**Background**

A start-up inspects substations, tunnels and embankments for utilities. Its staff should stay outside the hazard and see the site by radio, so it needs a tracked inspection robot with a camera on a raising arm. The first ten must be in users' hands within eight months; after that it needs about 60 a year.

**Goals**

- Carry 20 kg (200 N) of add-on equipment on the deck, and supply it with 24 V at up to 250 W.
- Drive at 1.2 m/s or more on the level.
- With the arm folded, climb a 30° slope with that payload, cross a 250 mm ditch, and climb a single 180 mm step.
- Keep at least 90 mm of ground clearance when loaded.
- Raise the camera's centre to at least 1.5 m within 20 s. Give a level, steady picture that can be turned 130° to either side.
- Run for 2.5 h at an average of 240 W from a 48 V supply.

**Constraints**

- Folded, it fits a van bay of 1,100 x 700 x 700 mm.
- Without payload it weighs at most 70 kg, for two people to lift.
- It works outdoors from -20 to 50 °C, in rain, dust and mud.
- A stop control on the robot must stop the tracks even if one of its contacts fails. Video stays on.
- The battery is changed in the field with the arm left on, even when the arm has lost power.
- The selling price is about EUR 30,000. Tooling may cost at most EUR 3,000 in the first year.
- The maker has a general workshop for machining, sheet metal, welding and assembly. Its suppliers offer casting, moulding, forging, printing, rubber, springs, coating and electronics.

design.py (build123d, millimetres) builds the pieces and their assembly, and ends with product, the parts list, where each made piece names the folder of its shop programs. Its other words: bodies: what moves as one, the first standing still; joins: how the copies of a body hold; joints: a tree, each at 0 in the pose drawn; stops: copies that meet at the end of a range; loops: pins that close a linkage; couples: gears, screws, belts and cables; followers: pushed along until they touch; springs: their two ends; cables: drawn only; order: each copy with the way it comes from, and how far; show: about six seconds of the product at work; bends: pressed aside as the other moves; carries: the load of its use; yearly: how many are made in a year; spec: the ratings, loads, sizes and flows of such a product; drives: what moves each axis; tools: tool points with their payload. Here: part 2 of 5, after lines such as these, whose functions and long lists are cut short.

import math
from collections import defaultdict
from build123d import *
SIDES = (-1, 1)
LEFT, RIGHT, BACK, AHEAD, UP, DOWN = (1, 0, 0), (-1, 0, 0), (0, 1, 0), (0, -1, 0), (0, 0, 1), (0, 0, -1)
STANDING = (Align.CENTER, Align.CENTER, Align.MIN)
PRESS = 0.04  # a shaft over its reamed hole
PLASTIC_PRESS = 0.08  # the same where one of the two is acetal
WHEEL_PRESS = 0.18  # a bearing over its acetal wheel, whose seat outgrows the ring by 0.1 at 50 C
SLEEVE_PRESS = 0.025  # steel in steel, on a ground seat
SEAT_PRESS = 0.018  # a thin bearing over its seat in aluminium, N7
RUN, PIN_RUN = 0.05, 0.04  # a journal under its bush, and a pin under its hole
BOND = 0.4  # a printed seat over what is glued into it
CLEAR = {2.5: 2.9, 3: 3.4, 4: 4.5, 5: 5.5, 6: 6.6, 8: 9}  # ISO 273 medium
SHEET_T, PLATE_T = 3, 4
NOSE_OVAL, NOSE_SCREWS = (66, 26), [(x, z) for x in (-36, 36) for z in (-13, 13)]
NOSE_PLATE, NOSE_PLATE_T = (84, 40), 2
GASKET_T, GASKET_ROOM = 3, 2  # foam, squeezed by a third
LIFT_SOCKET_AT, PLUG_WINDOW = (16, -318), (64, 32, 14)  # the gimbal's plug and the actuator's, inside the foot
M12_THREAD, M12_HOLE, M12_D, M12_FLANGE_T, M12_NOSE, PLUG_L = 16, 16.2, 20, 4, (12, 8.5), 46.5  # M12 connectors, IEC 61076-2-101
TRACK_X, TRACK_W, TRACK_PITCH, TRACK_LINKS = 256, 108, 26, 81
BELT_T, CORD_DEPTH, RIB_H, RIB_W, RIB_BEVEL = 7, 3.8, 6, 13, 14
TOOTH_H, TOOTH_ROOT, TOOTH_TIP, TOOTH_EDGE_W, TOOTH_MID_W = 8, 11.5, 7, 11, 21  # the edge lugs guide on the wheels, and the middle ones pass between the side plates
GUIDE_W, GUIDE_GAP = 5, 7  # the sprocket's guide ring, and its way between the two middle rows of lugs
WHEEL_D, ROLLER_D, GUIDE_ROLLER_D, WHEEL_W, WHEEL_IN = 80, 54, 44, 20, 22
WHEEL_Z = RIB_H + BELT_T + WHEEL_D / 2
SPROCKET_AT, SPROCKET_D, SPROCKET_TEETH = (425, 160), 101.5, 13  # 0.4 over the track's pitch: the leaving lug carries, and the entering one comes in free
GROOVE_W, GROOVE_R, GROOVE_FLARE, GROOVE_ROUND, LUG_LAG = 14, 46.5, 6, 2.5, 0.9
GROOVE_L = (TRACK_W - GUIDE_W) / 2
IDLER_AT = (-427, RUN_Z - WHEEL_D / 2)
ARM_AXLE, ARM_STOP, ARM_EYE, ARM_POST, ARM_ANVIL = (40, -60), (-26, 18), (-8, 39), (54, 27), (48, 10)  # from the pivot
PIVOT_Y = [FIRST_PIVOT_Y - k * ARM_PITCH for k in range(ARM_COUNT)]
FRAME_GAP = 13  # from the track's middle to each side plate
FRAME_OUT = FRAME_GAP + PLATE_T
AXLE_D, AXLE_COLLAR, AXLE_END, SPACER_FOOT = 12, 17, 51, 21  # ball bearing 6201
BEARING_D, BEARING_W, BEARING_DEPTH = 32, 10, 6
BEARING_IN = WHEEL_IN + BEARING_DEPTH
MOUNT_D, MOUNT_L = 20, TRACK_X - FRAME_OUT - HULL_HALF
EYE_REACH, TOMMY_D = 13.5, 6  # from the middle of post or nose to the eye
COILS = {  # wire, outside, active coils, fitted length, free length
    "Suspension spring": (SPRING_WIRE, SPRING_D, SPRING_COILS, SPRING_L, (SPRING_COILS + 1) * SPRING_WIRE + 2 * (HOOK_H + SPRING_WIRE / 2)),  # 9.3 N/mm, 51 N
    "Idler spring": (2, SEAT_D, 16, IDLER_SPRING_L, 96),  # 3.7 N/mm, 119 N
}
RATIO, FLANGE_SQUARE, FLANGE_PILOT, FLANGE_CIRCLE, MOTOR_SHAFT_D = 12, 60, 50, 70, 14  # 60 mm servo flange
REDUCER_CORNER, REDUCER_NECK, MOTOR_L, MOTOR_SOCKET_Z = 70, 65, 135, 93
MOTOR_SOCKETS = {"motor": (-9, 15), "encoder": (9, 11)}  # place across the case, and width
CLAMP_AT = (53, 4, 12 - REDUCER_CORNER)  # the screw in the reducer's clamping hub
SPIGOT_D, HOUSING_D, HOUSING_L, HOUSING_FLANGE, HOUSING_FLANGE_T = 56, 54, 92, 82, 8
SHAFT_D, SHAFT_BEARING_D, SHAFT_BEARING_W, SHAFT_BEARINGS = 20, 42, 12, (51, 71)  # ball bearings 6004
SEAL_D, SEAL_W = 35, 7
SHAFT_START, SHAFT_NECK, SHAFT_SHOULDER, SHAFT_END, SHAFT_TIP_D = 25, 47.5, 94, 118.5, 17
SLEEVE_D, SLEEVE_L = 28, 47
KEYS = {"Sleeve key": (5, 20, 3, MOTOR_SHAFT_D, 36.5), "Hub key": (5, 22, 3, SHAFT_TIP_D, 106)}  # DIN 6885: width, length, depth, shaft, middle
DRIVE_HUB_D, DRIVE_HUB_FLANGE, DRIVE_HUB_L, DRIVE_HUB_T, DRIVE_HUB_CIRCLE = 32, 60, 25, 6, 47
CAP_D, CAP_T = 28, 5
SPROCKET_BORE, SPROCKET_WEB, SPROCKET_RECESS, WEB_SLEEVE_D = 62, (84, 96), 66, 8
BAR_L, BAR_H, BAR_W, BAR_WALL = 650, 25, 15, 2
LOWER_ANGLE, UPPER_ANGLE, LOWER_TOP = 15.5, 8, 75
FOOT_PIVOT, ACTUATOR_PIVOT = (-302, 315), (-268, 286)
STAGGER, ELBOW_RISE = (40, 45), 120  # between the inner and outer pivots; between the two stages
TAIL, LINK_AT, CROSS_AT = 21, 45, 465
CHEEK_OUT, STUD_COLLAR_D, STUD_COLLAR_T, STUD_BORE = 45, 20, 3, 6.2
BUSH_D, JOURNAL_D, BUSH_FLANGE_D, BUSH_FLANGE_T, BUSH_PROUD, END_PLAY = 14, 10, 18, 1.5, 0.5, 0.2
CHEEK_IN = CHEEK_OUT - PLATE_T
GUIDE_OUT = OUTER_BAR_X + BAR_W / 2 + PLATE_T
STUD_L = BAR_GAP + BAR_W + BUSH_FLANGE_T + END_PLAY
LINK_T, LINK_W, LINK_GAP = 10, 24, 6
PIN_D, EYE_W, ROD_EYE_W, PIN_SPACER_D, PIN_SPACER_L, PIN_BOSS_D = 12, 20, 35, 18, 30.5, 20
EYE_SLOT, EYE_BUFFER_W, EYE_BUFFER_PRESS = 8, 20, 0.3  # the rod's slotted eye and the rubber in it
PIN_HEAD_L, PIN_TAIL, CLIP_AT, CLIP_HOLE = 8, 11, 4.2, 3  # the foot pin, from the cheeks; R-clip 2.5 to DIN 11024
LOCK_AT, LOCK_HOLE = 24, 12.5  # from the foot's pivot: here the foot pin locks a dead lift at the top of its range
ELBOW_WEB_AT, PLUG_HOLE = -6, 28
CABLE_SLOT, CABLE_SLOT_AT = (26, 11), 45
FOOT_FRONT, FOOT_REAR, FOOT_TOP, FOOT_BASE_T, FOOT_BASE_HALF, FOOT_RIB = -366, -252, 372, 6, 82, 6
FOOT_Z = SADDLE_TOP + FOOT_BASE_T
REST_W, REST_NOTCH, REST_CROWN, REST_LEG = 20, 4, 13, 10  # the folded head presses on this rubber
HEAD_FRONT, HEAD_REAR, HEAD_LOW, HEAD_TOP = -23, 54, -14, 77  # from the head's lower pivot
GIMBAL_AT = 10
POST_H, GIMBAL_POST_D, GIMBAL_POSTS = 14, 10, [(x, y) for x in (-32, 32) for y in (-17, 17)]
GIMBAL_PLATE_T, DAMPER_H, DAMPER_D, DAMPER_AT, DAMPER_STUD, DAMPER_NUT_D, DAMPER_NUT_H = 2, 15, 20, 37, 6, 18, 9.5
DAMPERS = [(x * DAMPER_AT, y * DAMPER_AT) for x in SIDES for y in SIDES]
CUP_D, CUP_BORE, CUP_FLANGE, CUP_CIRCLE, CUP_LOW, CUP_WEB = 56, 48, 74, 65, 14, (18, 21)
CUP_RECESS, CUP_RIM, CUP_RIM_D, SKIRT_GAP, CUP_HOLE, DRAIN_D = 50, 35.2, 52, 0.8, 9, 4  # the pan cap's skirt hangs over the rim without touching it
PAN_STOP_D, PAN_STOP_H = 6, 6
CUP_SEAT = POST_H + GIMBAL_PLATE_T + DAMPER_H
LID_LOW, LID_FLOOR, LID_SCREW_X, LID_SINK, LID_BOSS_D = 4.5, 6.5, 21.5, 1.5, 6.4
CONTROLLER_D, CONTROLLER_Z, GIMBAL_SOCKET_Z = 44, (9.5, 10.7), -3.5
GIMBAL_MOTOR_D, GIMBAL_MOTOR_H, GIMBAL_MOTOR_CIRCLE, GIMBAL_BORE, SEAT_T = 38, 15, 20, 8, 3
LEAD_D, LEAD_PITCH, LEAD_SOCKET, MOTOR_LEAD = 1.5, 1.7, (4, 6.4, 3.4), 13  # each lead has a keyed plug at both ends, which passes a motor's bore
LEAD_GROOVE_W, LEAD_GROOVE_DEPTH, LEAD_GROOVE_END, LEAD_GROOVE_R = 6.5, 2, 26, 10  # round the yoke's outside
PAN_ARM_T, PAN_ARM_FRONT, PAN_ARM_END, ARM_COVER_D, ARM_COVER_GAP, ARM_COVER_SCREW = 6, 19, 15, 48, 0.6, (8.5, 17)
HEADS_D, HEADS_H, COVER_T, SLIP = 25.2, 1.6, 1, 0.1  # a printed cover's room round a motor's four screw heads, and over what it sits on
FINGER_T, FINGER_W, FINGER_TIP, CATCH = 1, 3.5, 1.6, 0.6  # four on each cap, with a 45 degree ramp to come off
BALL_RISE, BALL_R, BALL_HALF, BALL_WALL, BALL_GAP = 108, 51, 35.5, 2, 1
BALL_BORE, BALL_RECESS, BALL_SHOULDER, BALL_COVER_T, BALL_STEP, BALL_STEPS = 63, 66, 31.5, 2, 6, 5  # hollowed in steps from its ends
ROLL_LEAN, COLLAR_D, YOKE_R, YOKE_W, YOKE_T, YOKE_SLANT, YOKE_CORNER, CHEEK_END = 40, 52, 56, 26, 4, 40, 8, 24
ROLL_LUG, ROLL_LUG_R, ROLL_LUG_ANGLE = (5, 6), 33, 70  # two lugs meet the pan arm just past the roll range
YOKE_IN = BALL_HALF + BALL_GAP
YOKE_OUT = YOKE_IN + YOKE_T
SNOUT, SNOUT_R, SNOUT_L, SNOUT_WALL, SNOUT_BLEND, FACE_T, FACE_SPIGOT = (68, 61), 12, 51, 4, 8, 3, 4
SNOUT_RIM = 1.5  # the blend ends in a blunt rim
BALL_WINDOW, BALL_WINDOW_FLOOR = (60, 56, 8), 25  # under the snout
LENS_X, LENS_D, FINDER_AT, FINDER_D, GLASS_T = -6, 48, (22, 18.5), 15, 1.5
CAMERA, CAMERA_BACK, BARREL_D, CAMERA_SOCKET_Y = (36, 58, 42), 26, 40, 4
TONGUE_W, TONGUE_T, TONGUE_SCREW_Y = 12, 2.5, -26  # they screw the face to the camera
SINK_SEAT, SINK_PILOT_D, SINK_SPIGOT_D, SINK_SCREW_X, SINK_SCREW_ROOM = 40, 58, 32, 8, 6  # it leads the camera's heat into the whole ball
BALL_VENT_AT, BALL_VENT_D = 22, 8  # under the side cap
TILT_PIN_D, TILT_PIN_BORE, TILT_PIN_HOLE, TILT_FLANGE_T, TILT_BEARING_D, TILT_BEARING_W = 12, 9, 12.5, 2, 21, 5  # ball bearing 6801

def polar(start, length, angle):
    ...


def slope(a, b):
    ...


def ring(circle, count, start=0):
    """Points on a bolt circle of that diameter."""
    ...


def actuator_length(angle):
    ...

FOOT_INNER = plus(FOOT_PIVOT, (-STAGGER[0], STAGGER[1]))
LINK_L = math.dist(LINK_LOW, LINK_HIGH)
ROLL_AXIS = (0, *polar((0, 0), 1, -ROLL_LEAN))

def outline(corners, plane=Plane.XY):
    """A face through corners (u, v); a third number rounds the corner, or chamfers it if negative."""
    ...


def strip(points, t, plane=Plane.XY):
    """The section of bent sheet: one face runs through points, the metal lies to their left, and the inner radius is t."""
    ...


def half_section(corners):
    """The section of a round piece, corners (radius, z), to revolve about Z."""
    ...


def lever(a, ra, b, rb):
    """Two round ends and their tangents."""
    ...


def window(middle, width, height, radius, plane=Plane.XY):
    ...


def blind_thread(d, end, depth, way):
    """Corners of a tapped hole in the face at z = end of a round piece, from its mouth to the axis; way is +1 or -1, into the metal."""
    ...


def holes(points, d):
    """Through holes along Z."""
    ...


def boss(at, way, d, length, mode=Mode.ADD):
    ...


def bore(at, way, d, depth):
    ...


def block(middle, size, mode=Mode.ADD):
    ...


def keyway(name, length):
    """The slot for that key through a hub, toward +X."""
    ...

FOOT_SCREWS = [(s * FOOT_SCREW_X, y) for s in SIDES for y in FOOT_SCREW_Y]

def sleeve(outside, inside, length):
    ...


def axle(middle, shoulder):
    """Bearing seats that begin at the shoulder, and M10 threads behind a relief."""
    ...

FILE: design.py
def collared_axle(half):
    return axle([(AXLE_COLLAR / 2, -half, -0.3), (AXLE_COLLAR / 2, half, -0.3)], half)


def make_roller_axle():
    return collared_axle(FRAME_GAP)


def make_idler_axle():
    return collared_axle(FRAME_OUT)


def make_axle_spacer():
    inside, foot, neck, end = AXLE_D / 2 + 0.1, SPACER_FOOT / 2, AXLE_COLLAR / 2, BEARING_IN - FRAME_OUT
    with BuildPart() as piece:
        revolve(half_section([(inside, 0, -0.3), (foot, 0, -0.3), (foot, 3), (neck, 3), (neck, end, -0.3), (inside, end, -0.3)]), Axis.Z)
    return piece.part


CLIP_GROOVE = {32: (33.7, 1.3, 1.2), 42: (44.5, 1.85, 1.75)}  # DIN 472: groove diameter and width, ring thickness


def wheel(d):
    r, seat, clip = d / 2, (BEARING_D - WHEEL_PRESS) / 2, BEARING_DEPTH + BEARING_W
    groove, width, _ = CLIP_GROOVE[BEARING_D]
    with BuildPart() as piece:
        revolve(half_section([(13.5, 3), (r - 7, 3), (r - 7, 0), (r, 0, 2), (r, WHEEL_W, 2), (seat, WHEEL_W, -0.5), (seat, clip + width), (groove / 2, clip + width),
                              (groove / 2, clip), (seat, clip), (seat, BEARING_DEPTH), (13.5, BEARING_DEPTH)]), Axis.Z)
    return piece.part


def make_road_wheel():
    return wheel(WHEEL_D)


def make_upper_roller():
    return wheel(ROLLER_D)


def make_guide_roller():
    return wheel(GUIDE_ROLLER_D)


def coil(name):
    wire, outside, _, length, _ = COILS[name]
    with BuildPart() as spring:
        Cylinder(outside / 2, length, align=STANDING)
        Hole(outside / 2 - wire)
    return spring.part


def make_suspension_spring():
    return coil("Suspension spring")


def make_idler_spring():
    return coil("Idler spring")


MOUNT_THREAD = 15


def make_frame_mount():
    with BuildPart() as mount:
        revolve(half_section([*blind_thread(8, 0, MOUNT_THREAD, 1)[::-1], (MOUNT_D / 2, 0, -0.5), (MOUNT_D / 2, MOUNT_L, -0.5), *blind_thread(8, MOUNT_L, MOUNT_THREAD, -1)]), Axis.Z)
        bore((-MOUNT_D / 2, 0, MOUNT_L / 2), LEFT, TOMMY_D, MOUNT_D)  # for a tommy bar
    return mount.part


TRACK_WHEELS = [(SPROCKET_AT, SPROCKET_D / 2), (IDLER_AT, WHEEL_D / 2), ((PIVOT_Y[-1] + ARM_AXLE[0], WHEEL_Z), WHEEL_D / 2), ((PIVOT_Y[0] + ARM_AXLE[0], WHEEL_Z), WHEEL_D / 2)]


def track_path(out):
    """The edges round the four corner wheels, that far outside their rims, from the top of the sprocket forward."""
    pairs = list(zip(TRACK_WHEELS, TRACK_WHEELS[1:] + TRACK_WHEELS[:1]))
    normals = [slope(a, b) - math.degrees(math.acos((ra - rb) / math.dist(a, b))) for (a, ra), (b, rb) in pairs]
    edges = []
    for ((a, ra), (b, rb)), normal, following in zip(pairs, normals, normals[1:] + normals[:1]):
        wrap = (following - normal) % 360
        edges += [Edge.make_line(polar(a, ra + out, normal), polar(b, rb + out, normal)), Edge.make_three_point_arc(*[polar(b, rb + out, normal + f * wrap) for f in (0, 0.5, 1)])]
    return edges


def make_track():
    cord = Wire(track_path(CORD_DEPTH))
    half, outer, inner, row = TRACK_W / 2, BELT_T - CORD_DEPTH, -CORD_DEPTH, (TOOTH_MID_W - GUIDE_GAP) / 2
    places = [(k + 1 - LUG_LAG / TRACK_PITCH) / TRACK_LINKS for k in range(TRACK_LINKS)]
    links = [Plane(cord @ u, x_dir=-(cord % u), z_dir=UP) for u in places]
    with BuildPart() as link:  # x along the track, y outward
        extrude(outline([(-RIB_W / 2, outer - 1), (RIB_W / 2, outer - 1), (RIB_W / 2 - 2, outer + RIB_H), (2 - RIB_W / 2, outer + RIB_H)]), half - 1, both=True)
        chamfer(link.edges().filter_by(Axis.X).group_by(Axis.Y)[-1], RIB_BEVEL, RIB_H - 0.5, reference=link.faces().sort_by(Axis.Y)[-1])
        tooth = [(-TOOTH_ROOT / 2, inner + 1), (TOOTH_ROOT / 2, inner + 1), (TOOTH_TIP / 2, inner - TOOTH_H), (-TOOTH_TIP / 2, inner - TOOTH_H)]
        for z, width in ((-half, TOOTH_EDGE_W), (-TOOTH_MID_W / 2, row), (GUIDE_GAP / 2, row), (half - TOOTH_EDGE_W, TOOTH_EDGE_W)):
            extrude(outline(tooth, Plane.XY.offset(z)), width)
    with BuildPart() as track:
        extrude(Face(Wire(track_path(BELT_T)), [Wire(track_path(0))]), half, both=True)
        with Locations(*links):
            add(link.part)
    return track.part


# ---------------------------------------------------------------- Track drive


def groove_side(inset=0):
    """One side of a tooth gap along +X, that far inside it: where the root ends, and where the rounded corner begins, peaks and meets the rim."""
    r, normal = SPROCKET_D / 2 - GROOVE_ROUND, 90 + GROOVE_FLARE
    rim = GROOVE_FLARE + math.degrees(math.asin((GROOVE_W / 2 + GROOVE_ROUND - GROOVE_R * math.sin(math.radians(GROOVE_FLARE))) / r))
    corner = polar((0, 0), r, rim)
    return [polar((GROOVE_R, 0), GROOVE_W / 2 - inset, normal), *[polar(corner, GROOVE_ROUND + inset, a) for a in (normal - 180, (normal - 180 + rim) / 2, rim)]]


def make_sprocket():
    r, (web, recess) = SPROCKET_D / 2, SPROCKET_WEB
    hub = DRIVE_HUB_D / 2 + 0.05
    root, *corner = groove_side()
    with BuildPart() as sprocket:
        revolve(half_section([(SPROCKET_BORE / 2, 0, -1), (r, 0, -1), (r, TRACK_W, -1), (SPROCKET_RECESS / 2, TRACK_W, -1), (SPROCKET_RECESS / 2, recess),
                              (hub, recess, -0.5), (hub, web), (SPROCKET_BORE / 2, web)]), Axis.Z)
        with BuildSketch(mode=Mode.PRIVATE) as gap:
            with BuildLine():
                RadiusArc((GROOVE_R - GROOVE_W / 2, 0), root, GROOVE_W / 2)
                Line(root, corner[0])
                ThreePointArc(*corner)
                Polyline(corner[-1], (r + 2, corner[-1][1]), (r + 2, 0))
                mirror(about=Plane.XZ)
            make_face()
        with BuildSketch(Plane.XY, Plane.XY.offset(GROOVE_L + GUIDE_W)):
            with PolarLocations(0, SPROCKET_TEETH):
                add(gap.sketch)
        extrude(amount=GROOVE_L, mode=Mode.SUBTRACT)
        holes(ring(DRIVE_HUB_CIRCLE, 6, 30), WEB_SLEEVE_D)
    return sprocket.part


def make_sprocket_hub():
    inside, r, neck = SHAFT_TIP_D / 2, DRIVE_HUB_D / 2, DRIVE_HUB_L - DRIVE_HUB_T
    with BuildPart() as hub:
        revolve(half_section([(inside, 0, -0.3), (r, 0, -0.6), (r, neck), (DRIVE_HUB_FLANGE / 2, neck), (DRIVE_HUB_FLANGE / 2, DRIVE_HUB_L, -1), (inside, DRIVE_HUB_L, -0.3)]), Axis.Z)
        holes(ring(DRIVE_HUB_CIRCLE, 6, 30), CLEAR[5])
        keyway("Hub key", DRIVE_HUB_L)
    return hub.part


CAP_SINK = 13.5  # ISO 10642 M6


def make_hub_cap():
    inside = CLEAR[6] / 2
    with BuildPart() as cap:
        revolve(half_section([(inside, 0), (CAP_D / 2, 0, -0.3), (CAP_D / 2, CAP_T, 2), (CAP_SINK / 2, CAP_T), (inside, CAP_T - CAP_SINK / 2 + inside)]), Axis.Z)
    return cap.part


SHAFT_THREAD = 14


def make_sprocket_shaft():
    r, stub, tip = SHAFT_D / 2, (MOTOR_SHAFT_D + SLEEVE_PRESS) / 2, SHAFT_TIP_D / 2 - 0.015
    a, b = SHAFT_BEARINGS[0] + SHAFT_BEARING_W, SHAFT_BEARINGS[1]
    with BuildPart() as shaft:
        revolve(half_section([(0, SHAFT_START), (stub, SHAFT_START, -0.6), (stub, SHAFT_NECK), (r, SHAFT_NECK, -0.5), (r, a), (r + 2.5, a), (r + 2.5, b), (r, b),
                              (r, SHAFT_SHOULDER, -0.3), (tip, SHAFT_SHOULDER), (tip, SHAFT_END, -0.6), *blind_thread(6, SHAFT_END, SHAFT_THREAD, -1)]), Axis.Z)
        for width, length, depth, d, middle in KEYS.values():
            with BuildSketch(Plane((d / 2 - depth, 0, middle), x_dir=UP, z_dir=LEFT)):
                SlotOverall(length, width)
            extrude(amount=depth, mode=Mode.SUBTRACT)
    return shaft.part


def make_coupling_sleeve():
    with BuildPart() as piece:
        add(sleeve(SLEEVE_D, MOTOR_SHAFT_D, SLEEVE_L))
        keyway("Sleeve key", SLEEVE_L)
    return piece.part


SPIGOT_L = PLATE_T - 0.3
HOUSING_CLIP = SHAFT_BEARINGS[0] - 0.1


def make_bearing_housing():
    seat, spigot, flange = SHAFT_BEARING_D / 2, SPIGOT_D / 2, HOUSING_FLANGE / 2
    groove, width, _ = CLIP_GROOVE[SHAFT_BEARING_D]
    shoulder, pilot = SHAFT_BEARINGS[1] + SHAFT_BEARING_W, FLANGE_PILOT / 2 + 0.025
    with BuildPart() as housing:
        revolve(half_section([(pilot, -SPIGOT_L, -0.4), (spigot, -SPIGOT_L, -0.4), (spigot, 0), (flange, 0), (flange, HOUSING_FLANGE_T, -0.6), (HOUSING_D / 2, HOUSING_FLANGE_T, 2),
                              (HOUSING_D / 2, HOUSING_L, -1), (SEAL_D / 2, HOUSING_L, -0.6), (SEAL_D / 2, shoulder), (seat, shoulder), (seat, HOUSING_CLIP), (groove / 2, HOUSING_CLIP),
                              (groove / 2, HOUSING_CLIP - width), (seat, HOUSING_CLIP - width), (seat, 0, -1), (pilot, 0)]), Axis.Z)
        holes(ring(FLANGE_CIRCLE, 4, 45), CLEAR[5])
    return housing.part


# ---------------------------------------------------------------- Lift


def make_foot_base():
    with BuildPart() as base:
        extrude(window((0, (FOOT_FRONT + FOOT_REAR) / 2), 2 * FOOT_BASE_HALF, FOOT_REAR - FOOT_FRONT + 2 * FOOT_RIB, 4), FOOT_BASE_T)
        extrude(window((0, LIFT_SOCKET_AT[1]), *PLUG_WINDOW), FOOT_BASE_T, mode=Mode.SUBTRACT)  # cable way
        holes(FOOT_SCREWS, CLEAR[6])
    return base.part


def make_foot_cheek():
    with BuildPart() as cheek:
        extrude(outline([(FOOT_FRONT, FOOT_Z), (FOOT_REAR, FOOT_Z), (FOOT_REAR, 295, 8), (-280, 313, 8), (-280, 346, 8), (-324, FOOT_TOP, 8), (FOOT_FRONT, FOOT_TOP, 1)]), PLATE_T)
        extrude(window((-326, 276), 42, 25, 4), PLATE_T, mode=Mode.SUBTRACT)
        holes([FOOT_PIVOT, FOOT_INNER], JOURNAL_D)
        holes([ACTUATOR_PIVOT], PIN_D)
        holes([polar(FOOT_PIVOT, LOCK_AT, LOWER_TOP)], LOCK_HOLE)
    return cheek.part


def make_foot_front():
    with BuildPart() as front:
        extrude(window((0, (FOOT_Z + FOOT_TOP) / 2), 2 * CHEEK_IN, FOOT_TOP - FOOT_Z, 0), PLATE_T)
        for z in (285, 339):
            extrude(window((0, z), 40, 28, 6), PLATE_T, mode=Mode.SUBTRACT)
        extrude(window((0, FOOT_TOP), REST_W + 0.4, 2 * REST_NOTCH, 0.5), PLATE_T, mode=Mode.SUBTRACT)
    return front.part


def make_foot_rib():
    """The bevel between the foot's walls and its base; the wall stands at y = 0."""
    toe = CHEEK_OUT + FOOT_RIB
    with BuildPart() as rib:
        extrude(outline([(0, 0), (FOOT_RIB, 0), (0, FOOT_RIB)], Plane.YZ), toe, both=True)
        extrude(outline([(-CHEEK_OUT, 0), (CHEEK_OUT, 0), (toe, FOOT_RIB), (-toe, FOOT_RIB)]), FOOT_RIB, mode=Mode.INTERSECT)
    return rib.part


def make_head_rest():
    """It straddles the notch in the foot's front plate, whose floor is y = 0."""
    inside, outside = PLATE_T / 2, PLATE_T / 2 + 4
    with BuildPart() as rest:
        extrude(outline([(inside, 0), (inside, -REST_LEG), (outside, -REST_LEG, 1), (outside, REST_CROWN, 3), (-outside, REST_CROWN, 3), (-outside, -REST_LEG, 1),
                         (-inside, -REST_LEG), (-inside, 0)]), REST_W)
    return rest.part


def make_pin_boss():
    with BuildPart() as piece:
        Cylinder(PIN_BOSS_D / 2, PIN_SPACER_L, align=STANDING)
        Hole(PIN_D / 2)
    return piece.part


def make_elbow_cheek():
    half = [(-57, 36, 10), (-15, 6, 8), (-11, -13, 8), (13, -13, 11), (13, 12, 8), (-1, 27, 6)]
    with BuildPart() as cheek:
        extrude(outline(half + [(u, ELBOW_RISE - v, r) for u, v, r in half[::-1]]), PLATE_T)
        holes([(0, 0), (0, ELBOW_RISE), (-STAGGER[0], STAGGER[1]), (-STAGGER[0], ELBOW_RISE - STAGGER[1])], JOURNAL_D)
    return cheek.part


def make_elbow_web():
    with BuildPart() as web:
        extrude(strip([(7, 14), (ELBOW_WEB_AT, 28), (ELBOW_WEB_AT, ELBOW_RISE - 28), (7, ELBOW_RISE - 14)], SHEET_T), 2 * CHEEK_IN)
    return web.part


def make_head_cheek():
    with BuildPart() as cheek:
        extrude(outline([(HEAD_FRONT, HEAD_LOW, 1), (14, HEAD_LOW, 6), (30, 10, 6), (HEAD_REAR, 34, 10), (HEAD_REAR, HEAD_TOP, 2), (HEAD_FRONT, HEAD_TOP, 2 * PLATE_T)]), PLATE_T)
        extrude(window((6, 47), 28, 30, 3), PLATE_T, mode=Mode.SUBTRACT)
        holes([(0, 0), STAGGER], JOURNAL_D)
    return cheek.part


def make_head_front():
    with BuildPart() as front:
        extrude(strip([(HEAD_REAR, HEAD_TOP), (HEAD_FRONT, HEAD_TOP), (HEAD_FRONT, HEAD_LOW)], PLATE_T, Plane.YZ), CHEEK_IN, both=True)
        bore((0, HEAD_FRONT, 27), BACK, 36, PLATE_T)
        holes([(x, GIMBAL_AT + y) for x, y in GIMBAL_POSTS], CLEAR[4])
        holes([(0, GIMBAL_AT)], PLUG_HOLE)  # the gimbal's plug floats in it
    return front.part


INNER_BAR_HOLES = {0: BUSH_D, BAR_L: BUSH_D}
LOWER_BAR_HOLES = {0: BUSH_D, LOCK_AT: LOCK_HOLE, CROSS_AT: PIN_D, BAR_L: BUSH_D, BAR_L + TAIL: JOURNAL_D}
UPPER_BAR_HOLES = {0: BUSH_D, LINK_AT: JOURNAL_D, BAR_L: BUSH_D}


def bar(bores):
    """Rectangular tube along X, with its ends rounded about the first and last bore."""
    length = max(bores)
    with BuildPart() as tube:
        extrude(lever((0, 0), BAR_H / 2, (length, 0), BAR_H / 2), BAR_W / 2, both=True)
        block((length / 2, 0, 0), (length + 2 * BAR_H, BAR_H - 2 * BAR_WALL, BAR_W - 2 * BAR_WALL), Mode.SUBTRACT)
        for x, d in bores.items():
            holes([(x, 0)], d)
    return tube.part


def make_inner_bar():
    with BuildPart() as tube:
        add(bar(INNER_BAR_HOLES))
        with BuildSketch():
            with Locations((CABLE_SLOT_AT, 0), (BAR_L - CABLE_SLOT_AT, 0)):
                SlotOverall(*CABLE_SLOT)
        extrude(amount=BAR_W, mode=Mode.SUBTRACT)
    return tube.part


def make_lower_bar():
    return bar(LOWER_BAR_HOLES)


def make_upper_bar():
    return bar(UPPER_BAR_HOLES)


def make_guide_plate():
    """It passes outside the cradle as the lift folds."""
    with BuildPart() as plate:
        extrude(outline([(32, 10, 3), (-32, 10, 3), (-32, -18, 6), (-16, -42, 6), (16, -42, 6), (32, -18, 6)]), PLATE_T)
        holes([(0, 0)], PIN_D)
    return plate.part


def make_elbow_link():
    with BuildPart() as link:
        extrude(lever((0, 0), LINK_W / 2, (LINK_L, 0), LINK_W / 2), LINK_T)
        holes([(0, 0), (LINK_L, 0)], BUSH_D)
    return link.part


def bush(flange_t, length):
    """The press closes its bore, so the reamer goes through once more when it sits."""
    inside, seat, flange, end = JOURNAL_D / 2, (BUSH_D + PLASTIC_PRESS) / 2, BUSH_FLANGE_D / 2, flange_t + length + BUSH_PROUD
    with BuildPart() as piece:
        revolve(half_section([(inside, 0, -0.4), (flange, 0, -0.3), (flange, flange_t), (seat, flange_t), (seat, end, -0.5), (inside, end, -0.3)]), Axis.Z)
    return piece.part


def make_bar_bush():
    return bush(BUSH_FLANGE_T, BAR_W)


def make_link_bush():
    return bush(LINK_GAP, LINK_T)


def make_pivot_stud():
    """Its spigot sits in the cheek's reamed hole, and a screw through it draws its collar onto the cheek's face, z = 0."""
    inside, spigot, collar, r, low = STUD_BORE / 2, JOURNAL_D / 2 - 0.01, STUD_COLLAR_D / 2, (JOURNAL_D - RUN) / 2, END_PLAY - PLATE_T
    with BuildPart() as stud:
        revolve(half_section([(inside, low, -0.3), (spigot, low, -0.4), (spigot, 0), (collar, 0, -0.3), (collar, STUD_COLLAR_T, -0.3), (r, STUD_COLLAR_T),
                              (r, STUD_L, -0.3), (inside, STUD_L, -0.3)]), Axis.Z)
    return stud.part


LINK_PLAY, PIN_THREAD = 0.6, 14  # the play takes up the tube's width and its coat
LINK_PIN_L = BAR_W + LINK_GAP + LINK_T + BUSH_PROUD + LINK_PLAY


def make_link_pin():
    seat, journal = (JOURNAL_D + PRESS) / 2, (JOURNAL_D - RUN) / 2
    with BuildPart() as pin:
        revolve(half_section([(0, -1.2), (7, -1.2), (7, 0), (seat, 0), (seat, BAR_W - 0.3), (journal, BAR_W), (journal, LINK_PIN_L, -0.4), *blind_thread(6, LINK_PIN_L, PIN_THREAD, -1)]), Axis.Z)
    return pin.part


def make_rod_pin():
    r = (PIN_D - PIN_RUN) / 2
    with BuildPart() as pin:
        revolve(half_section([*blind_thread(6, -GUIDE_OUT, PIN_THREAD, 1)[::-1], (r, -GUIDE_OUT, -0.5), (r, GUIDE_OUT, -0.5), *blind_thread(6, GUIDE_OUT, PIN_THREAD, -1)]), Axis.Z)
    return pin.part


PIN_FILLET = 0.5


def make_foot_pin():
    """It is drawn without tools, so that a dead lift can be swung up off the deck, and then locks the lift there."""
    r, head, low, tip = (PIN_D - PIN_RUN) / 2, PIN_SPACER_D / 2, -CHEEK_OUT - PIN_HEAD_L, CHEEK_OUT + PIN_TAIL
    neck = -CHEEK_OUT - PIN_FILLET
    with BuildPart() as pin:
        revolve(half_section([(0, low), (head, low, -1), (head, neck), (r, neck, PIN_FILLET), (r, tip, -1.5), (0, tip)]), Axis.Z)
        bore((-r, 0, CHEEK_OUT + CLIP_AT), LEFT, CLIP_HOLE, PIN_D)
    return pin.part


def make_eye_buffer():
    """When the lift lies on its rests, the rod runs on for 1 to 4 mm to its end switch, and holds it down through this rubber."""
    r = PIN_D / 2
    with BuildPart() as buffer:
        with BuildSketch():
            SlotCenterPoint((0, 0), (EYE_SLOT, 0), PIN_D)
            with Locations((r - EYE_BUFFER_PRESS, 0)):
                Rectangle(2 * PIN_D, PIN_D, align=(Align.MIN, Align.CENTER), mode=Mode.INTERSECT)
        extrude(amount=EYE_BUFFER_W)
    return buffer.part


def make_pin_spacer():
    return sleeve(PIN_SPACER_D, PIN_D + 0.2, PIN_SPACER_L)


# ---------------------------------------------------------------- Gimbal

MOTOR_SCREWS, LID_SCREWS = ring(GIMBAL_MOTOR_CIRCLE, 4, 45), [(s * LID_SCREW_X, 0) for s in SIDES]
PLUG_HOLE_D = 7.5  # before a motor's socket

def make_gimbal_post():
    with BuildPart() as post:
        revolve(half_section([(2, 0), (GIMBAL_POST_D / 2, 0, -0.3), (GIMBAL_POST_D / 2, POST_H, -0.3), (2, POST_H)]), Axis.Z)
    return post.part


def damper_plate(outside, inside, screws, screw):
    with BuildPart() as plate:
        with BuildSketch():
            Circle(outside / 2)
            for a in (45, 135):
                SlotCenterToCenter(2 * math.hypot(DAMPER_AT, DAMPER_AT), DAMPER_D + 1, rotation=a)
        extrude(amount=GIMBAL_PLATE_T)
        holes([(0, 0)], inside)
        holes(DAMPERS, CLEAR[4])
        holes(screws, CLEAR[screw])
    return plate.part


def make_lower_damper_plate():
    return damper_plate(86, CUP_D + 4, GIMBAL_POSTS, 4)


def make_upper_damper_plate():
    return damper_plate(CUP_FLANGE + 2, CUP_D + 0.3, ring(CUP_CIRCLE, 4), 3)


def make_pan_cup():
    r, inside, rim, (low, high) = CUP_D / 2, CUP_BORE / 2, CUP_RIM_D / 2, CUP_WEB
    step = CUP_SEAT + GIMBAL_PLATE_T
    with BuildPart() as cup:
        revolve(half_section([(CUP_RECESS / 2, CUP_LOW, -0.4), (r, CUP_LOW, -0.5), (r, CUP_SEAT - 3), (CUP_FLANGE / 2, CUP_SEAT - 3), (CUP_FLANGE / 2, CUP_SEAT), (r, CUP_SEAT),
                              (r, step, -0.5), (rim, step), (rim, CUP_RIM, -0.3), (inside, CUP_RIM, -0.3), (inside, high),
                              (CUP_HOLE / 2, high), (CUP_HOLE / 2, low), (CUP_RECESS / 2, low)]), Axis.Z)
        holes(MOTOR_SCREWS, CLEAR[2.5])
        holes(LID_SCREWS, 2.5)
        holes(ring(CUP_CIRCLE, 4), 3)
        holes([(0, MOTOR_LEAD)], PLUG_HOLE_D)
        for way in ring(2, 2, -45):
            bore((0, 0, high + DRAIN_D / 2 + 0.1), (*way, 0), DRAIN_D, CUP_D)
    return cup.part


def make_cup_lid():
    """The dark lower part of the cup. It carries the controller, and is closed when the leads are plugged in."""
    r, spigot, inside, rim = CUP_D / 2, (CUP_RECESS - BOND) / 2, CONTROLLER_D / 2 + 0.5, CUP_LOW - BOND
    with BuildPart() as lid:
        revolve(half_section([(0, LID_LOW), (r, LID_LOW, 1), (r, rim), (spigot, rim), (spigot, CUP_WEB[0] - BOND, -0.5), (inside, CUP_WEB[0] - BOND), (inside, LID_FLOOR), (0, LID_FLOOR)]), Axis.Z)
        for p in LID_SCREWS:
            boss((*p, LID_LOW), UP, LID_BOSS_D, CUP_WEB[0] - LID_LOW)
            bore((*p, LID_LOW), UP, 5, LID_SINK)
        holes(LID_SCREWS, CLEAR[2.5])
        holes([(0, 0)], M12_THREAD + BOND)
        holes([(0, -inside + 2)], 1.5)  # drain
    return lid.part


PAN_SEAT = CUP_WEB[1] + GIMBAL_MOTOR_H - BALL_RISE  # from the ball's centre
ROLL_SEAT = YOKE_R + GIMBAL_MOTOR_H
ARM_BACK = ROLL_SEAT + PAN_ARM_T
PAN_LIMIT = round(180 - math.degrees(math.asin((YOKE_W + PAN_STOP_D) / CUP_CIRCLE)), 1)  # the pan arm meets its stop
ROLL_PLANE = Plane((0, 0, 0), x_dir=LEFT, z_dir=ROLL_AXIS)
ARM_COVER_SCREWS = [(s * ARM_COVER_SCREW[0], ARM_COVER_SCREW[1]) for s in SIDES]


def on_roll(along, across):
    """(y, z) from the ball's centre, along the roll axis and up across it."""
    return polar(polar((0, 0), along, -ROLL_LEAN), across, 90 - ROLL_LEAN)


def arm_knee(inside=0):
    """(y, z) of the pan arm's bend, that far inside its outer face."""
    z = PAN_SEAT + inside
    return (ARM_BACK - inside + z * math.sin(math.radians(ROLL_LEAN))) / math.cos(math.radians(ROLL_LEAN)), z


def make_pan_arm():
    """The leads lie in its slot, from the pan motor's bore to the roll motor's."""
    with BuildPart() as arm:
        extrude(strip([(-PAN_ARM_FRONT, PAN_SEAT), arm_knee(), on_roll(ARM_BACK, PAN_ARM_END)], PAN_ARM_T, Plane.YZ), YOKE_W / 2, both=True)
        extrude(outline([(0, PAN_SEAT - 1), (ARM_BACK, PAN_SEAT - 1), on_roll(ARM_BACK + 1, 0), (0, 0)], Plane.YZ), GIMBAL_BORE / 2, both=True, mode=Mode.SUBTRACT)
        for plane, points, d in ((Plane.XY.offset(PAN_SEAT), [(0, 0)], GIMBAL_BORE), (Plane.XY.offset(PAN_SEAT), MOTOR_SCREWS, CLEAR[2.5]), (ROLL_PLANE.offset(ROLL_SEAT), [(0, 0)], GIMBAL_BORE),
                                 (ROLL_PLANE.offset(ROLL_SEAT), MOTOR_SCREWS, CLEAR[2.5]), (ROLL_PLANE.offset(ROLL_SEAT), ARM_COVER_SCREWS, 2.5)):
            for p in points:
                bore(plane.from_local_coords(p), plane.z_dir, d, PAN_ARM_T)
    return arm.part


def finger(side, root, under):
    """Corners (across, height) of a finger that hangs beside the yoke or the pan arm, and catches under it."""
    edge = YOKE_W / 2 + SLIP
    return [(side * u, v) for u, v in ((edge, root), (edge + FINGER_T, root), (edge + FINGER_T, under - FINGER_TIP), (edge + SLIP, under - FINGER_TIP),
                                       (edge - CATCH, under + SLIP / 2 - CATCH), (edge, under + SLIP / 2))]


PAN_FINGER_Y, PAN_CAP_NOTCH = 16.5, 23


def make_pan_cap():
    """It roofs the pan motor and the leads, and its skirt makes a labyrinth with the cup's rim."""
    r, skirt, hem, low = CUP_D / 2 + 0.5, CUP_RIM_D / 2 + SKIRT_GAP, CUP_SEAT + GIMBAL_PLATE_T + SKIRT_GAP, PAN_SEAT + BALL_RISE
    top = low + PAN_ARM_T
    with BuildPart() as cap:
        revolve(half_section([(0, top + HEADS_H), (HEADS_D / 2, top + HEADS_H), (HEADS_D / 2, top), (skirt, top), (skirt, hem), (r, hem), (r, top + COVER_T, -0.5),
                              (HEADS_D / 2 + COVER_T, top + HEADS_H + COVER_T), (0, top + HEADS_H + COVER_T)]), Axis.Z)
        block((0, PAN_CAP_NOTCH + r / 2, top), (YOKE_W + BOND, r, r), Mode.SUBTRACT)
        for a in SIDES:
            for b in SIDES:
                extrude(outline(finger(a, top, low), Plane.XZ.offset(b * PAN_FINGER_Y)), FINGER_W / 2, both=True)
    return cap.part


ARM_COVER_BACK = ARM_BACK + HEADS_H + COVER_T


def make_arm_cover():
    """On the yoke's axes. It closes the roll motor's base and the leads' slot."""
    r, front = ARM_COVER_D / 2, ROLL_SEAT + ARM_COVER_GAP
    with BuildPart() as cover:
        revolve(half_section([(0, front), (r, front), (r, ARM_COVER_BACK, 2), (0, ARM_COVER_BACK)]), Axis.Z)
        extrude(window((0, r - PAN_ARM_END), YOKE_W + BOND, 2 * r + BOND, 0, Plane.XY.offset(ROLL_SEAT)), PAN_ARM_T, mode=Mode.SUBTRACT)
        bore((0, 0, ARM_BACK), UP, HEADS_D, HEADS_H)
        for p in ARM_COVER_SCREWS:
            bore((*p, ARM_BACK), UP, CLEAR[2.5], HEADS_H + COVER_T)
    return cover.part


def yoke_bow(reach, cheek, radius):
    """The corners (x, z) where the yoke's slant meets its back and its cheek; back and slant lie that far from the ball's centre."""
    cos, sin = polar((0, 0), 1, YOKE_SLANT)
    return [(reach * (1 - cos) / sin, reach, radius), (cheek, (reach - cheek * sin) / cos, radius)]


def yoke_back(grow=0):
    return yoke_bow(YOKE_R + grow, YOKE_OUT + grow, YOKE_CORNER + grow)


def both_sides(corners):
    return [*corners, *[(-x, *more) for x, *more in corners[::-1]]]


YOKE_INSIDE_R = 6


def make_yoke():
    """X is the tilt axis and Z the roll axis."""
    floor, inside = YOKE_OUT - LEAD_GROOVE_DEPTH, yoke_bow(YOKE_R - SEAT_T, YOKE_IN, YOKE_INSIDE_R)
    with BuildPart() as yoke:
        extrude(outline(both_sides([*yoke_back(), (YOKE_OUT, -CHEEK_END), (YOKE_IN, -CHEEK_END), *inside[::-1]]), Plane.XZ), YOKE_W / 2, both=True)
        with BuildSketch(Plane.XZ):
            add(outline(both_sides([*yoke_back(1), (YOKE_OUT + 1, LEAD_GROOVE_END), (floor, LEAD_GROOVE_END), *yoke_back(-LEAD_GROOVE_DEPTH)[::-1]])))
            with Locations(*[(s * (floor + LEAD_GROOVE_R), LEAD_GROOVE_END) for s in SIDES]):
                Circle(LEAD_GROOVE_R)
        extrude(amount=LEAD_GROOVE_W / 2, both=True, mode=Mode.SUBTRACT)
        bore((0, 0, 0), RIGHT, TILT_PIN_HOLE, YOKE_OUT)  # the pin finds its line with the motor before it is screwed fast
        bore((0, 0, MOTOR_LEAD), LEFT, PLUG_HOLE_D, YOKE_OUT)
        for p in MOTOR_SCREWS:
            bore((*p, 0), UP, CLEAR[2.5], YOKE_R)
            bore((0, *p), LEFT, CLEAR[2.5], YOKE_OUT)
            bore((0, *p), RIGHT, 2.5, YOKE_OUT)
    return yoke.part


def make_roll_collar():
    """On the yoke's axes. It hoods the roll motor without touching it, and a plug passes under it in the yoke's groove."""
    r, end = COLLAR_D / 2, ROLL_SEAT - 1
    with BuildPart() as collar:
        revolve(half_section([(0, 40), (r, 40), (r, end, -1), (0, end)]), Axis.Z)
        for s in SIDES:
            with Locations(Pos(0, 0, end - ROLL_LUG[1] / 2) * Rot(0, 0, s * ROLL_LUG_ANGLE)):
                Box(ROLL_LUG[0], ROLL_LUG_R, ROLL_LUG[1], align=(Align.CENTER, Align.MIN, Align.CENTER))
        bore((0, 0, YOKE_R - 0.5), UP, GIMBAL_MOTOR_D + 2, GIMBAL_MOTOR_H)
        Sphere(BALL_R + BALL_GAP, rotation=(0, 90, 0), mode=Mode.SUBTRACT)
        for grow, width in ((SLIP, YOKE_W + 2 * SLIP), (LEAD_SOCKET[2] + 2 * SLIP - LEAD_GROOVE_DEPTH, LEAD_GROOVE_W + BOND)):
            extrude(outline(both_sides([*yoke_back(grow), (YOKE_OUT + grow, 0)]), Plane.XZ), width / 2, both=True, mode=Mode.SUBTRACT)
    return collar.part


def make_yoke_cover():
    """The white fairing on the back of the roll collar."""
    r = COLLAR_D / 2
    with BuildPart() as cover:
        extrude(outline([(-15, 47), (-r - 5, 47, 3), (-r - 8, 56, 4), (-r - 4, ROLL_SEAT - 1, 3), (-15, ROLL_SEAT - 1)], Plane.YZ), 16, both=True)
        bore((0, 0, 0), UP, COLLAR_D + 2 * SLIP, ROLL_SEAT)
    return cover.part


BALL_FACE = BALL_SHOULDER + BALL_COVER_T  # of the covers in the ball's ends
SIDE_CAP_T, SIDE_FINGER_Z, SIDE_LIP_T = 1.5, 20, 1.3


def make_side_cap():
    """On the yoke's axes. A dome that continues the ball's sphere: its lip runs in the ball's recess as a labyrinth, and its tongue covers the leads."""
    lip, low, seat = BALL_RECESS / 2 - SKIRT_GAP, BALL_FACE + SKIRT_GAP, SLIP / 2
    with BuildPart() as inside:
        revolve(outline([(low, lip - SIDE_LIP_T), (low, lip), (BALL_R, lip), (BALL_R, lip - SIDE_LIP_T)]), Axis.X)
        block((YOKE_OUT + 2, 0, -CHEEK_END), (8, YOKE_W / 2, 3))  # it rests on the cheek's end
        for a in SIDES:
            for b in SIDES:
                extrude(outline([(x, y) for y, x in finger(a, BALL_R, YOKE_IN)], Plane.XY.offset(b * SIDE_FINGER_Z)), FINGER_W / 2, both=True)
        Sphere(BALL_R - 1, rotation=(0, 90, 0), mode=Mode.INTERSECT)
    with BuildPart() as cap:
        Sphere(BALL_R, rotation=(0, 90, 0))
        split(bisect_by=Plane.YZ.offset(YOKE_IN))
        extrude(outline([(0, YOKE_R + SIDE_CAP_T), *yoke_back(SIDE_CAP_T), (YOKE_OUT + SIDE_CAP_T, 0), (0, 0)], Plane.XZ), YOKE_W / 2, both=True)
        Sphere(BALL_R - SIDE_CAP_T, rotation=(0, 90, 0), mode=Mode.SUBTRACT)
        add(inside.part)
        extrude(outline([(0, YOKE_R + seat), *yoke_back(seat), (YOKE_OUT + seat, -CHEEK_END - SLIP), (YOKE_IN + seat, -CHEEK_END - SLIP), (YOKE_IN + seat, CHEEK_END), (0, CHEEK_END)], Plane.XZ),
                YOKE_W / 2 + SLIP, both=True, mode=Mode.SUBTRACT)
        bore((0, 0, CHEEK_END), UP, COLLAR_D + 1, ROLL_SEAT)
    return cap.part


def make_tilt_pin():
    r, inside, flange, end = TILT_PIN_D / 2, TILT_PIN_BORE / 2, YOKE_W / 2, YOKE_OUT - BALL_FACE + TILT_BEARING_W
    with BuildPart() as pin:
        revolve(half_section([(inside, -TILT_FLANGE_T, -0.4), (flange, -TILT_FLANGE_T, -0.3), (flange, 0), (r, 0), (r, end, -0.4), (inside, end, -0.4)]), Axis.Z)
        holes(MOTOR_SCREWS, CLEAR[2.5])
    return pin.part


BALL_GROOVES = [(k * BALL_STEP, round(math.sqrt((BALL_R - BALL_WALL) ** 2 - (k * BALL_STEP) ** 2), 1)) for k in range(1, BALL_STEPS + 1)]  # far edge and radius


def shell_blank():
    """A barrel about the tilt axis, Z."""
    with BuildPart() as blank:
        Sphere(BALL_R)
        Box(3 * BALL_R, 3 * BALL_R, 2 * BALL_HALF, mode=Mode.INTERSECT)
        Hole(BALL_BORE / 2)
        for s in SIDES:
            bore((0, 0, s * BALL_SHOULDER), (0, 0, s), BALL_RECESS, BALL_HALF)
        for half, radius in BALL_GROOVES:
            Cylinder(radius, 2 * half, mode=Mode.SUBTRACT)
    return blank.part


def make_camera_shell():
    """The camera looks toward -X."""
    width, height, radius = BALL_WINDOW
    with BuildPart() as shell:
        add(shell_blank())
        extrude(window((0, 0), height, width, radius, Plane.YZ.offset(-BALL_WINDOW_FLOOR)), -BALL_R, mode=Mode.SUBTRACT)
        split(bisect_by=Plane.YZ.offset(SINK_SEAT), keep=Keep.BOTTOM)
        bore((SINK_SEAT, 0, 0), RIGHT, SINK_PILOT_D, SINK_SEAT - BALL_WINDOW_FLOOR)
    return shell.part


BALL_COVER_RIM = [((BALL_RECESS - SLIP) / 2, BALL_SHOULDER, -0.3), ((BALL_RECESS - SLIP) / 2, BALL_FACE, -0.3)]
TILT_SEAT = YOKE_IN - GIMBAL_MOTOR_H
MOTOR_POCKET_D = GIMBAL_MOTOR_D + 2


def make_motor_cup():
    """It closes the ball round the tilt motor, so that no seal rubs there."""
    inside, outside = MOTOR_POCKET_D / 2, MOTOR_POCKET_D / 2 + 1.5
    with BuildPart() as cup:
        revolve(half_section([(0, TILT_SEAT - SEAT_T), (outside, TILT_SEAT - SEAT_T, -0.5), (outside, BALL_SHOULDER), *BALL_COVER_RIM, (inside, BALL_FACE, -0.3), (inside, TILT_SEAT), (0, TILT_SEAT)]), Axis.Z)
        holes(MOTOR_SCREWS, CLEAR[2.5])
    return cup.part


TILT_COVER_BORE, VENT_HOLE = 18.5, 3


def make_bearing_cover():
    inside, seat, floor = TILT_COVER_BORE / 2, (TILT_BEARING_D - SEAT_PRESS) / 2, BALL_FACE - TILT_BEARING_W
    with BuildPart() as cover:
        revolve(half_section([(inside, floor - 1), (seat + 3, floor - 1, -0.5), (seat + 3, BALL_SHOULDER), *BALL_COVER_RIM, (seat, BALL_FACE, -0.3), (seat, floor), (inside, floor)]), Axis.Z)
        holes([(-BALL_VENT_AT, 0)], VENT_HOLE)
    return cover.part


SINK_RIM, SINK_SCREWS = 0.6, [(s * SINK_SCREW_X, 0) for s in SIDES]


def sink_blank():
    """A dome about Z that continues the ball's sphere, on a spigot that reaches the camera."""
    r, pilot, rim = SINK_SPIGOT_D / 2, (SINK_PILOT_D - SLIP) / 2, math.sqrt(BALL_R ** 2 - (SINK_SEAT + SINK_RIM) ** 2)
    with BuildPart() as blank:
        with BuildSketch(Plane.XZ):
            add(outline([(0, CAMERA_BACK), (r, CAMERA_BACK, -0.5), (r, SINK_SEAT - 2), (pilot, SINK_SEAT - 2, -0.4), (pilot, SINK_SEAT), (rim, SINK_SEAT), (rim, BALL_R), (0, BALL_R)]))
            Circle(BALL_R, mode=Mode.INTERSECT)
        revolve(axis=Axis.Z)
    return blank.part


def make_heat_sink():
    with BuildPart() as sink:
        add(sink_blank())
        holes(SINK_SCREWS, CLEAR[2.5])
        for p in SINK_SCREWS:
            bore((*p, SINK_SEAT), UP, SINK_SCREW_ROOM, BALL_R)
    return sink.part


SNOUT_END = SNOUT_L - GASKET_ROOM
SNOUT_BORE = (SNOUT[0] - 2 * SNOUT_WALL, SNOUT[1] - 2 * SNOUT_WALL, SNOUT_R - SNOUT_WALL)


def make_snout():
    """It blends into the ball, and two lips set it in the ball's window."""
    width, height, radius = BALL_WINDOW
    with BuildPart() as snout:
        Sphere(BALL_R + SNOUT_RIM, rotation=(0, 90, 0))
        extrude(window((0, 0), *SNOUT, SNOUT_R, Plane.XZ), 2 * BALL_R)
        fillet(snout.edges(Select.NEW), SNOUT_BLEND)
        extrude(window((0, 0), 2 * BALL_HALF, SNOUT[1] + 5, SNOUT_R + 2, Plane.XZ), SNOUT_END, mode=Mode.INTERSECT)
        Sphere(BALL_R + SLIP, rotation=(0, 90, 0), mode=Mode.SUBTRACT)
        chamfer(snout.edges(Select.NEW), SNOUT_RIM)
        extrude(window((0, 0), width - 2 * radius, height - 2 * SLIP, 0, Plane.XZ.offset(SNOUT_END)), -14)
        extrude(window((0, 0), *SNOUT_BORE, Plane.XZ), SNOUT_END, mode=Mode.SUBTRACT)
    return snout.part


def make_face_gasket():
    with BuildPart() as gasket:
        extrude(window((0, 0), *SNOUT, SNOUT_R), GASKET_T)
        extrude(window((0, 0), *SNOUT_BORE), GASKET_T, mode=Mode.SUBTRACT)
    return gasket.part


FINDER_BODY_D = 12


def make_camera_face():
    """It is screwed to the camera, and the heat sink's two screws draw both into the ball."""
    width, height, radius = SNOUT_BORE
    screw_at, out = -SNOUT_L - TONGUE_SCREW_Y, CAMERA[2] / 2 + TONGUE_T
    with BuildPart() as face:
        extrude(window((0, 0), *SNOUT, SNOUT_R), FACE_T)
        chamfer(face.edges().group_by(Axis.Z)[-1], 0.8)
        extrude(window((0, 0), width - BOND, height - BOND, radius - BOND / 2), -FACE_SPIGOT)
        chamfer(face.edges().group_by(Axis.Z)[0], 0.5)
        for s in SIDES:
            extrude(window((LENS_X, s * (out - TONGUE_T / 2)), TONGUE_W, TONGUE_T, 0), screw_at - 5)
        bore((LENS_X, -out, screw_at), BACK, CLEAR[2.5], 2 * out)
        holes([(LENS_X, 0)], BARREL_D + 1)
        holes([FINDER_AT], FINDER_BODY_D + BOND)
        for at, d in (((LENS_X, 0), LENS_D), (FINDER_AT, FINDER_D)):
            bore((*at, FACE_T), DOWN, d + BOND, GLASS_T + 0.3)
    return face.part


# ---------------------------------------------------------------- Bought units


def servo_flange(plane, thickness, hole):
    extrude(window((0, 0), FLANGE_SQUARE, FLANGE_SQUARE, 4, plane), -thickness)
    for p in ring(FLANGE_CIRCLE, 4, 45):
        bore(plane.from_local_coords(p), -plane.z_dir, hole, thickness)


def make_reducer_case():
    """Output along +Z from the flange at z = 0, input along +X."""
    inlet = Plane((REDUCER_NECK, 0, -REDUCER_CORNER), x_dir=UP, z_dir=LEFT)
    with BuildPart() as case:
        block((0, 0, -REDUCER_CORNER), (FLANGE_SQUARE,) * 3)
        chamfer(case.edges().filter_by(Axis.Y), 5)
        boss((0, 0, 0), DOWN, 58, REDUCER_CORNER)
        boss(inlet.origin, RIGHT, 56, REDUCER_NECK)
        servo_flange(Plane.XY, 10, 5)
        servo_flange(inlet, 10, 5)
        boss((0, 0, 0), UP, FLANGE_PILOT, 3)
        bore(inlet.origin, RIGHT, FLANGE_PILOT + 0.05, 4)
        bore(inlet.origin, RIGHT, 38, 19.1)
        bore(inlet.origin, RIGHT, 24.1, REDUCER_NECK)
        bore((0, 0, 3), DOWN, 17.1, REDUCER_CORNER)
        bore((0, 0, 25.1 - REDUCER_CORNER), DOWN, 41, 47)
        bore((25.1, 0, -REDUCER_CORNER), RIGHT, 40.6, 25.1)
        bore(CLAMP_AT, BACK, 8, FLANGE_SQUARE)
    return case.part


BEVEL_WHEEL = [(0, 10), (9.9, 10), (19.9, 20), (19.9, 25)]  # from where the axes cross; only the bevel stage is drawn, without teeth


def make_reducer_output():
    (width, _, depth, d, _), length = KEYS["Sleeve key"], 22
    with BuildPart() as shaft:
        revolve(half_section([*[(r, z - REDUCER_CORNER) for r, z in BEVEL_WHEEL], (8.5, 25 - REDUCER_CORNER), (8.5, PLATE_T), (0, PLATE_T)]), Axis.Z)
        boss((0, 0, 0), UP, MOTOR_SHAFT_D - 0.03, 28)
        with BuildSketch(Plane((d / 2 - depth, 0, 16), x_dir=UP, z_dir=LEFT)):
            SlotOverall(length, width)
        extrude(amount=width)
    return shaft.part


def make_reducer_input():
    along = Plane((0, 0, -REDUCER_CORNER), x_dir=BACK, z_dir=DOWN)
    with BuildPart() as hub:
        revolve(outline([*BEVEL_WHEEL, (12, 25), (12, 46), (18, 46), (18, 60), (MOTOR_SHAFT_D / 2, 60), (MOTOR_SHAFT_D / 2, 34), (0, 34)], along), Axis(along.origin, LEFT))
        block((CLAMP_AT[0], 0, CLAMP_AT[2]), (14, 1.5, 14), Mode.SUBTRACT)
        bore(CLAMP_AT, BACK, 7.5, 20)
        bore(CLAMP_AT, AHEAD, CLEAR[4], CLAMP_AT[1])
        bore(CLAMP_AT, AHEAD, 4, 20)
    return hub.part


def make_motor_case():
    """Shaft along +Z from the flange at z = 0; brake and encoder at the far end, sockets toward +Y."""
    with BuildPart() as case:
        extrude(window((0, 0), FLANGE_SQUARE, FLANGE_SQUARE, -14), -MOTOR_L)
        servo_flange(Plane.XY, 7, CLEAR[5])
        for p in ring(FLANGE_CIRCLE, 4, 45):
            bore((*p, -7), DOWN, 10.5, MOTOR_L)
        boss((0, 0, 0), UP, FLANGE_PILOT, 3)
        for x, width in MOTOR_SOCKETS.values():
            block((-x, FLANGE_SQUARE / 2 + 6, -MOTOR_SOCKET_Z), (width, 12, 18))
        bore((0, 0, 3), DOWN, MOTOR_SHAFT_D + 0.1, MOTOR_L - 8)
        bore((0, 0, -18), DOWN, 33, 52)
    return case.part


def make_motor_rotor():
    with BuildPart() as rotor:
        boss((0, 0, 30), DOWN, MOTOR_SHAFT_D, MOTOR_L + 18)
        boss((0, 0, -18.2), DOWN, 32, 51.6)
    return rotor.part


ROD_D, ACTUATOR_TUBE_L = 20, 411
ACTUATOR_L = actuator_length(LOWER_ANGLE)


def make_actuator_case():
    """Rear pin along Y through the origin, rod along +Z, motor at -X."""
    with BuildPart() as case:
        with BuildSketch(Plane.XY.offset(14)):
            with Locations((-8.5, 0)):
                SlotCenterToCenter(17, 34)
        extrude(amount=216)
        with Locations((-17, 0, 230)):
            Cone(16, 8, 30, align=STANDING)
        boss((0, 0, 14), UP, 30, ACTUATOR_TUBE_L - 14)
        boss((0, -EYE_W / 2, 0), BACK, 22, EYE_W)
        block((0, 0, 8), (22, EYE_W, 16))
        bore((0, -EYE_W / 2, 0), BACK, PIN_D + 0.05, EYE_W)
        bore((0, 0, ACTUATOR_TUBE_L), DOWN, ROD_D + 0.1, 180)
    return case.part


def make_actuator_rod():
    """The pin lies at the origin, against the near end of the eye's slot."""
    side = Plane((0, 0, EYE_SLOT / 2), x_dir=UP, z_dir=BACK)
    with BuildPart() as rod:
        boss((0, 0, 0), DOWN, ROD_D, 190)
        for width, mode in ((22, Mode.ADD), (PIN_D + 0.05, Mode.SUBTRACT)):
            with BuildSketch(side):
                SlotCenterToCenter(EYE_SLOT, width)
            extrude(amount=ROD_EYE_W / 2, both=True, mode=mode)
    return rod.part


def make_gimbal_stator():
    with BuildPart() as stator:
        Cylinder(GIMBAL_MOTOR_D / 2, 4.5, align=STANDING)
        boss((0, 0, 0), UP, 32, 10.7)
        holes([(0, 0)], GIMBAL_BORE)
        for p in MOTOR_SCREWS:
            bore((*p, 0), UP, 2.5, 5)
        block((MOTOR_LEAD, 0, LEAD_SOCKET[2] / 2), LEAD_SOCKET, Mode.SUBTRACT)
    return stator.part


def make_gimbal_rotor():
    """Its face is at z = 0, and its bell reaches toward +Z over the stator."""
    with BuildPart() as rotor:
        Cylinder(GIMBAL_MOTOR_D / 2, GIMBAL_MOTOR_H - 5, align=STANDING)
        bore((0, 0, 4.2), UP, 32.2, GIMBAL_MOTOR_H)
        holes([(0, 0)], GIMBAL_BORE)
        holes(MOTOR_SCREWS, 2.5)
    return rotor.part


LEAD_REACH = 9
CONTROLLER_LEADS = {  # where each lead comes down, and the way that it then turns to its socket
    "pan": ((0, MOTOR_LEAD), 0), "roll": ((0, -LEAD_PITCH), -90), "tilt": ((0, 0), 130), "supply": ((-LEAD_PITCH, 0), 180), "network": ((LEAD_PITCH, 0), 0)}


def make_gimbal_controller():
    """Its M12 socket points down, and holds it in the lid."""
    low, top = CONTROLLER_Z
    with BuildPart() as board:
        boss((0, 0, low), UP, CONTROLLER_D, top - low)
        holes(LID_SCREWS, LID_BOSS_D + 0.8)
        boss((0, 0, low), DOWN, M12_D, low - LID_FLOOR)
        boss((0, 0, low), DOWN, M12_THREAD, low - GIMBAL_SOCKET_Z)
        bore((0, 0, GIMBAL_SOCKET_Z), UP, M12_NOSE[0], SOCKET_ROOM)
        for at, angle in CONTROLLER_LEADS.values():
            with Locations(Location((*polar(at, LEAD_REACH, angle), top), angle)):
                Box(*LEAD_SOCKET, align=(Align.MIN, Align.CENTER, Align.MIN))
    return board.part


def make_damper():
    r = DAMPER_D / 2
    with BuildPart() as damper:
        revolve(half_section([(0, -DAMPER_STUD), (2, -DAMPER_STUD), (2, 0), (5, 0), (5, 1), (r, 1, 4.9), (r, DAMPER_H - 1, 4.9), (5, DAMPER_H - 1), (5, DAMPER_H),
                              (2, DAMPER_H), (2, DAMPER_H - 5), (0, DAMPER_H - 5)]), Axis.Z)
    return damper.part


def make_damper_nut():
    r = DAMPER_NUT_D / 2
    with BuildPart() as piece:
        revolve(half_section([(2, 0), (r, 0, -1), (r, DAMPER_NUT_H, -1), (2, DAMPER_NUT_H)]), Axis.Z)
    return piece.part


CAMERA_THREADS = [*[((x - LENS_X, CAMERA_BACK, z), AHEAD, 7) for x, z in SINK_SCREWS], *[((0, TONGUE_SCREW_Y, s * CAMERA[2] / 2), (0, 0, -s), 5) for s in SIDES]]


def make_zoom_camera():
    with BuildPart() as camera:
        block((0, CAMERA_BACK - CAMERA[1] / 2, 0), CAMERA)
        chamfer(camera.edges().filter_by(Axis.Y), 3)
        boss((0, CAMERA_BACK - CAMERA[1], 0), AHEAD, BARREL_D, SNOUT_L - 1 + CAMERA_BACK - CAMERA[1])
        bore((0, 1 - SNOUT_L, 0), BACK, BARREL_D - 6, 14)
        for s in SIDES:
            block((LEAD_SOCKET[0] / 2, s * CAMERA_SOCKET_Y, (CAMERA[2] + LEAD_SOCKET[2]) / 2), LEAD_SOCKET)
        for at, way, depth in CAMERA_THREADS:
            bore(at, way, 2.5, depth)
    return camera.part


def disc(d, thickness):
    with BuildPart() as piece:
        Cylinder(d / 2, thickness, align=STANDING)
    return piece.part


def make_finder_camera():
    with BuildPart() as camera:
        boss((0, 0, 0), UP, FINDER_BODY_D, FACE_SPIGOT + 0.9)
        boss((0, 0, 0), DOWN, FINDER_BODY_D + 3, 10)
    return camera.part


def make_nose_camera():
    with BuildPart() as camera:
        extrude(window((0, 0), *NOSE_PLATE, 4), -6)
        extrude(window((0, 0), 58, 36, 4), -28)
        for p in NOSE_SCREWS:
            bore((*p, 0), DOWN, 3, 6)
    return camera.part


def lens(d):
    with BuildPart() as piece:
        revolve(half_section([(0, 0), (d / 2, 0), (d / 2, 5, 2), (0, 5)]), Axis.Z)
    return piece.part
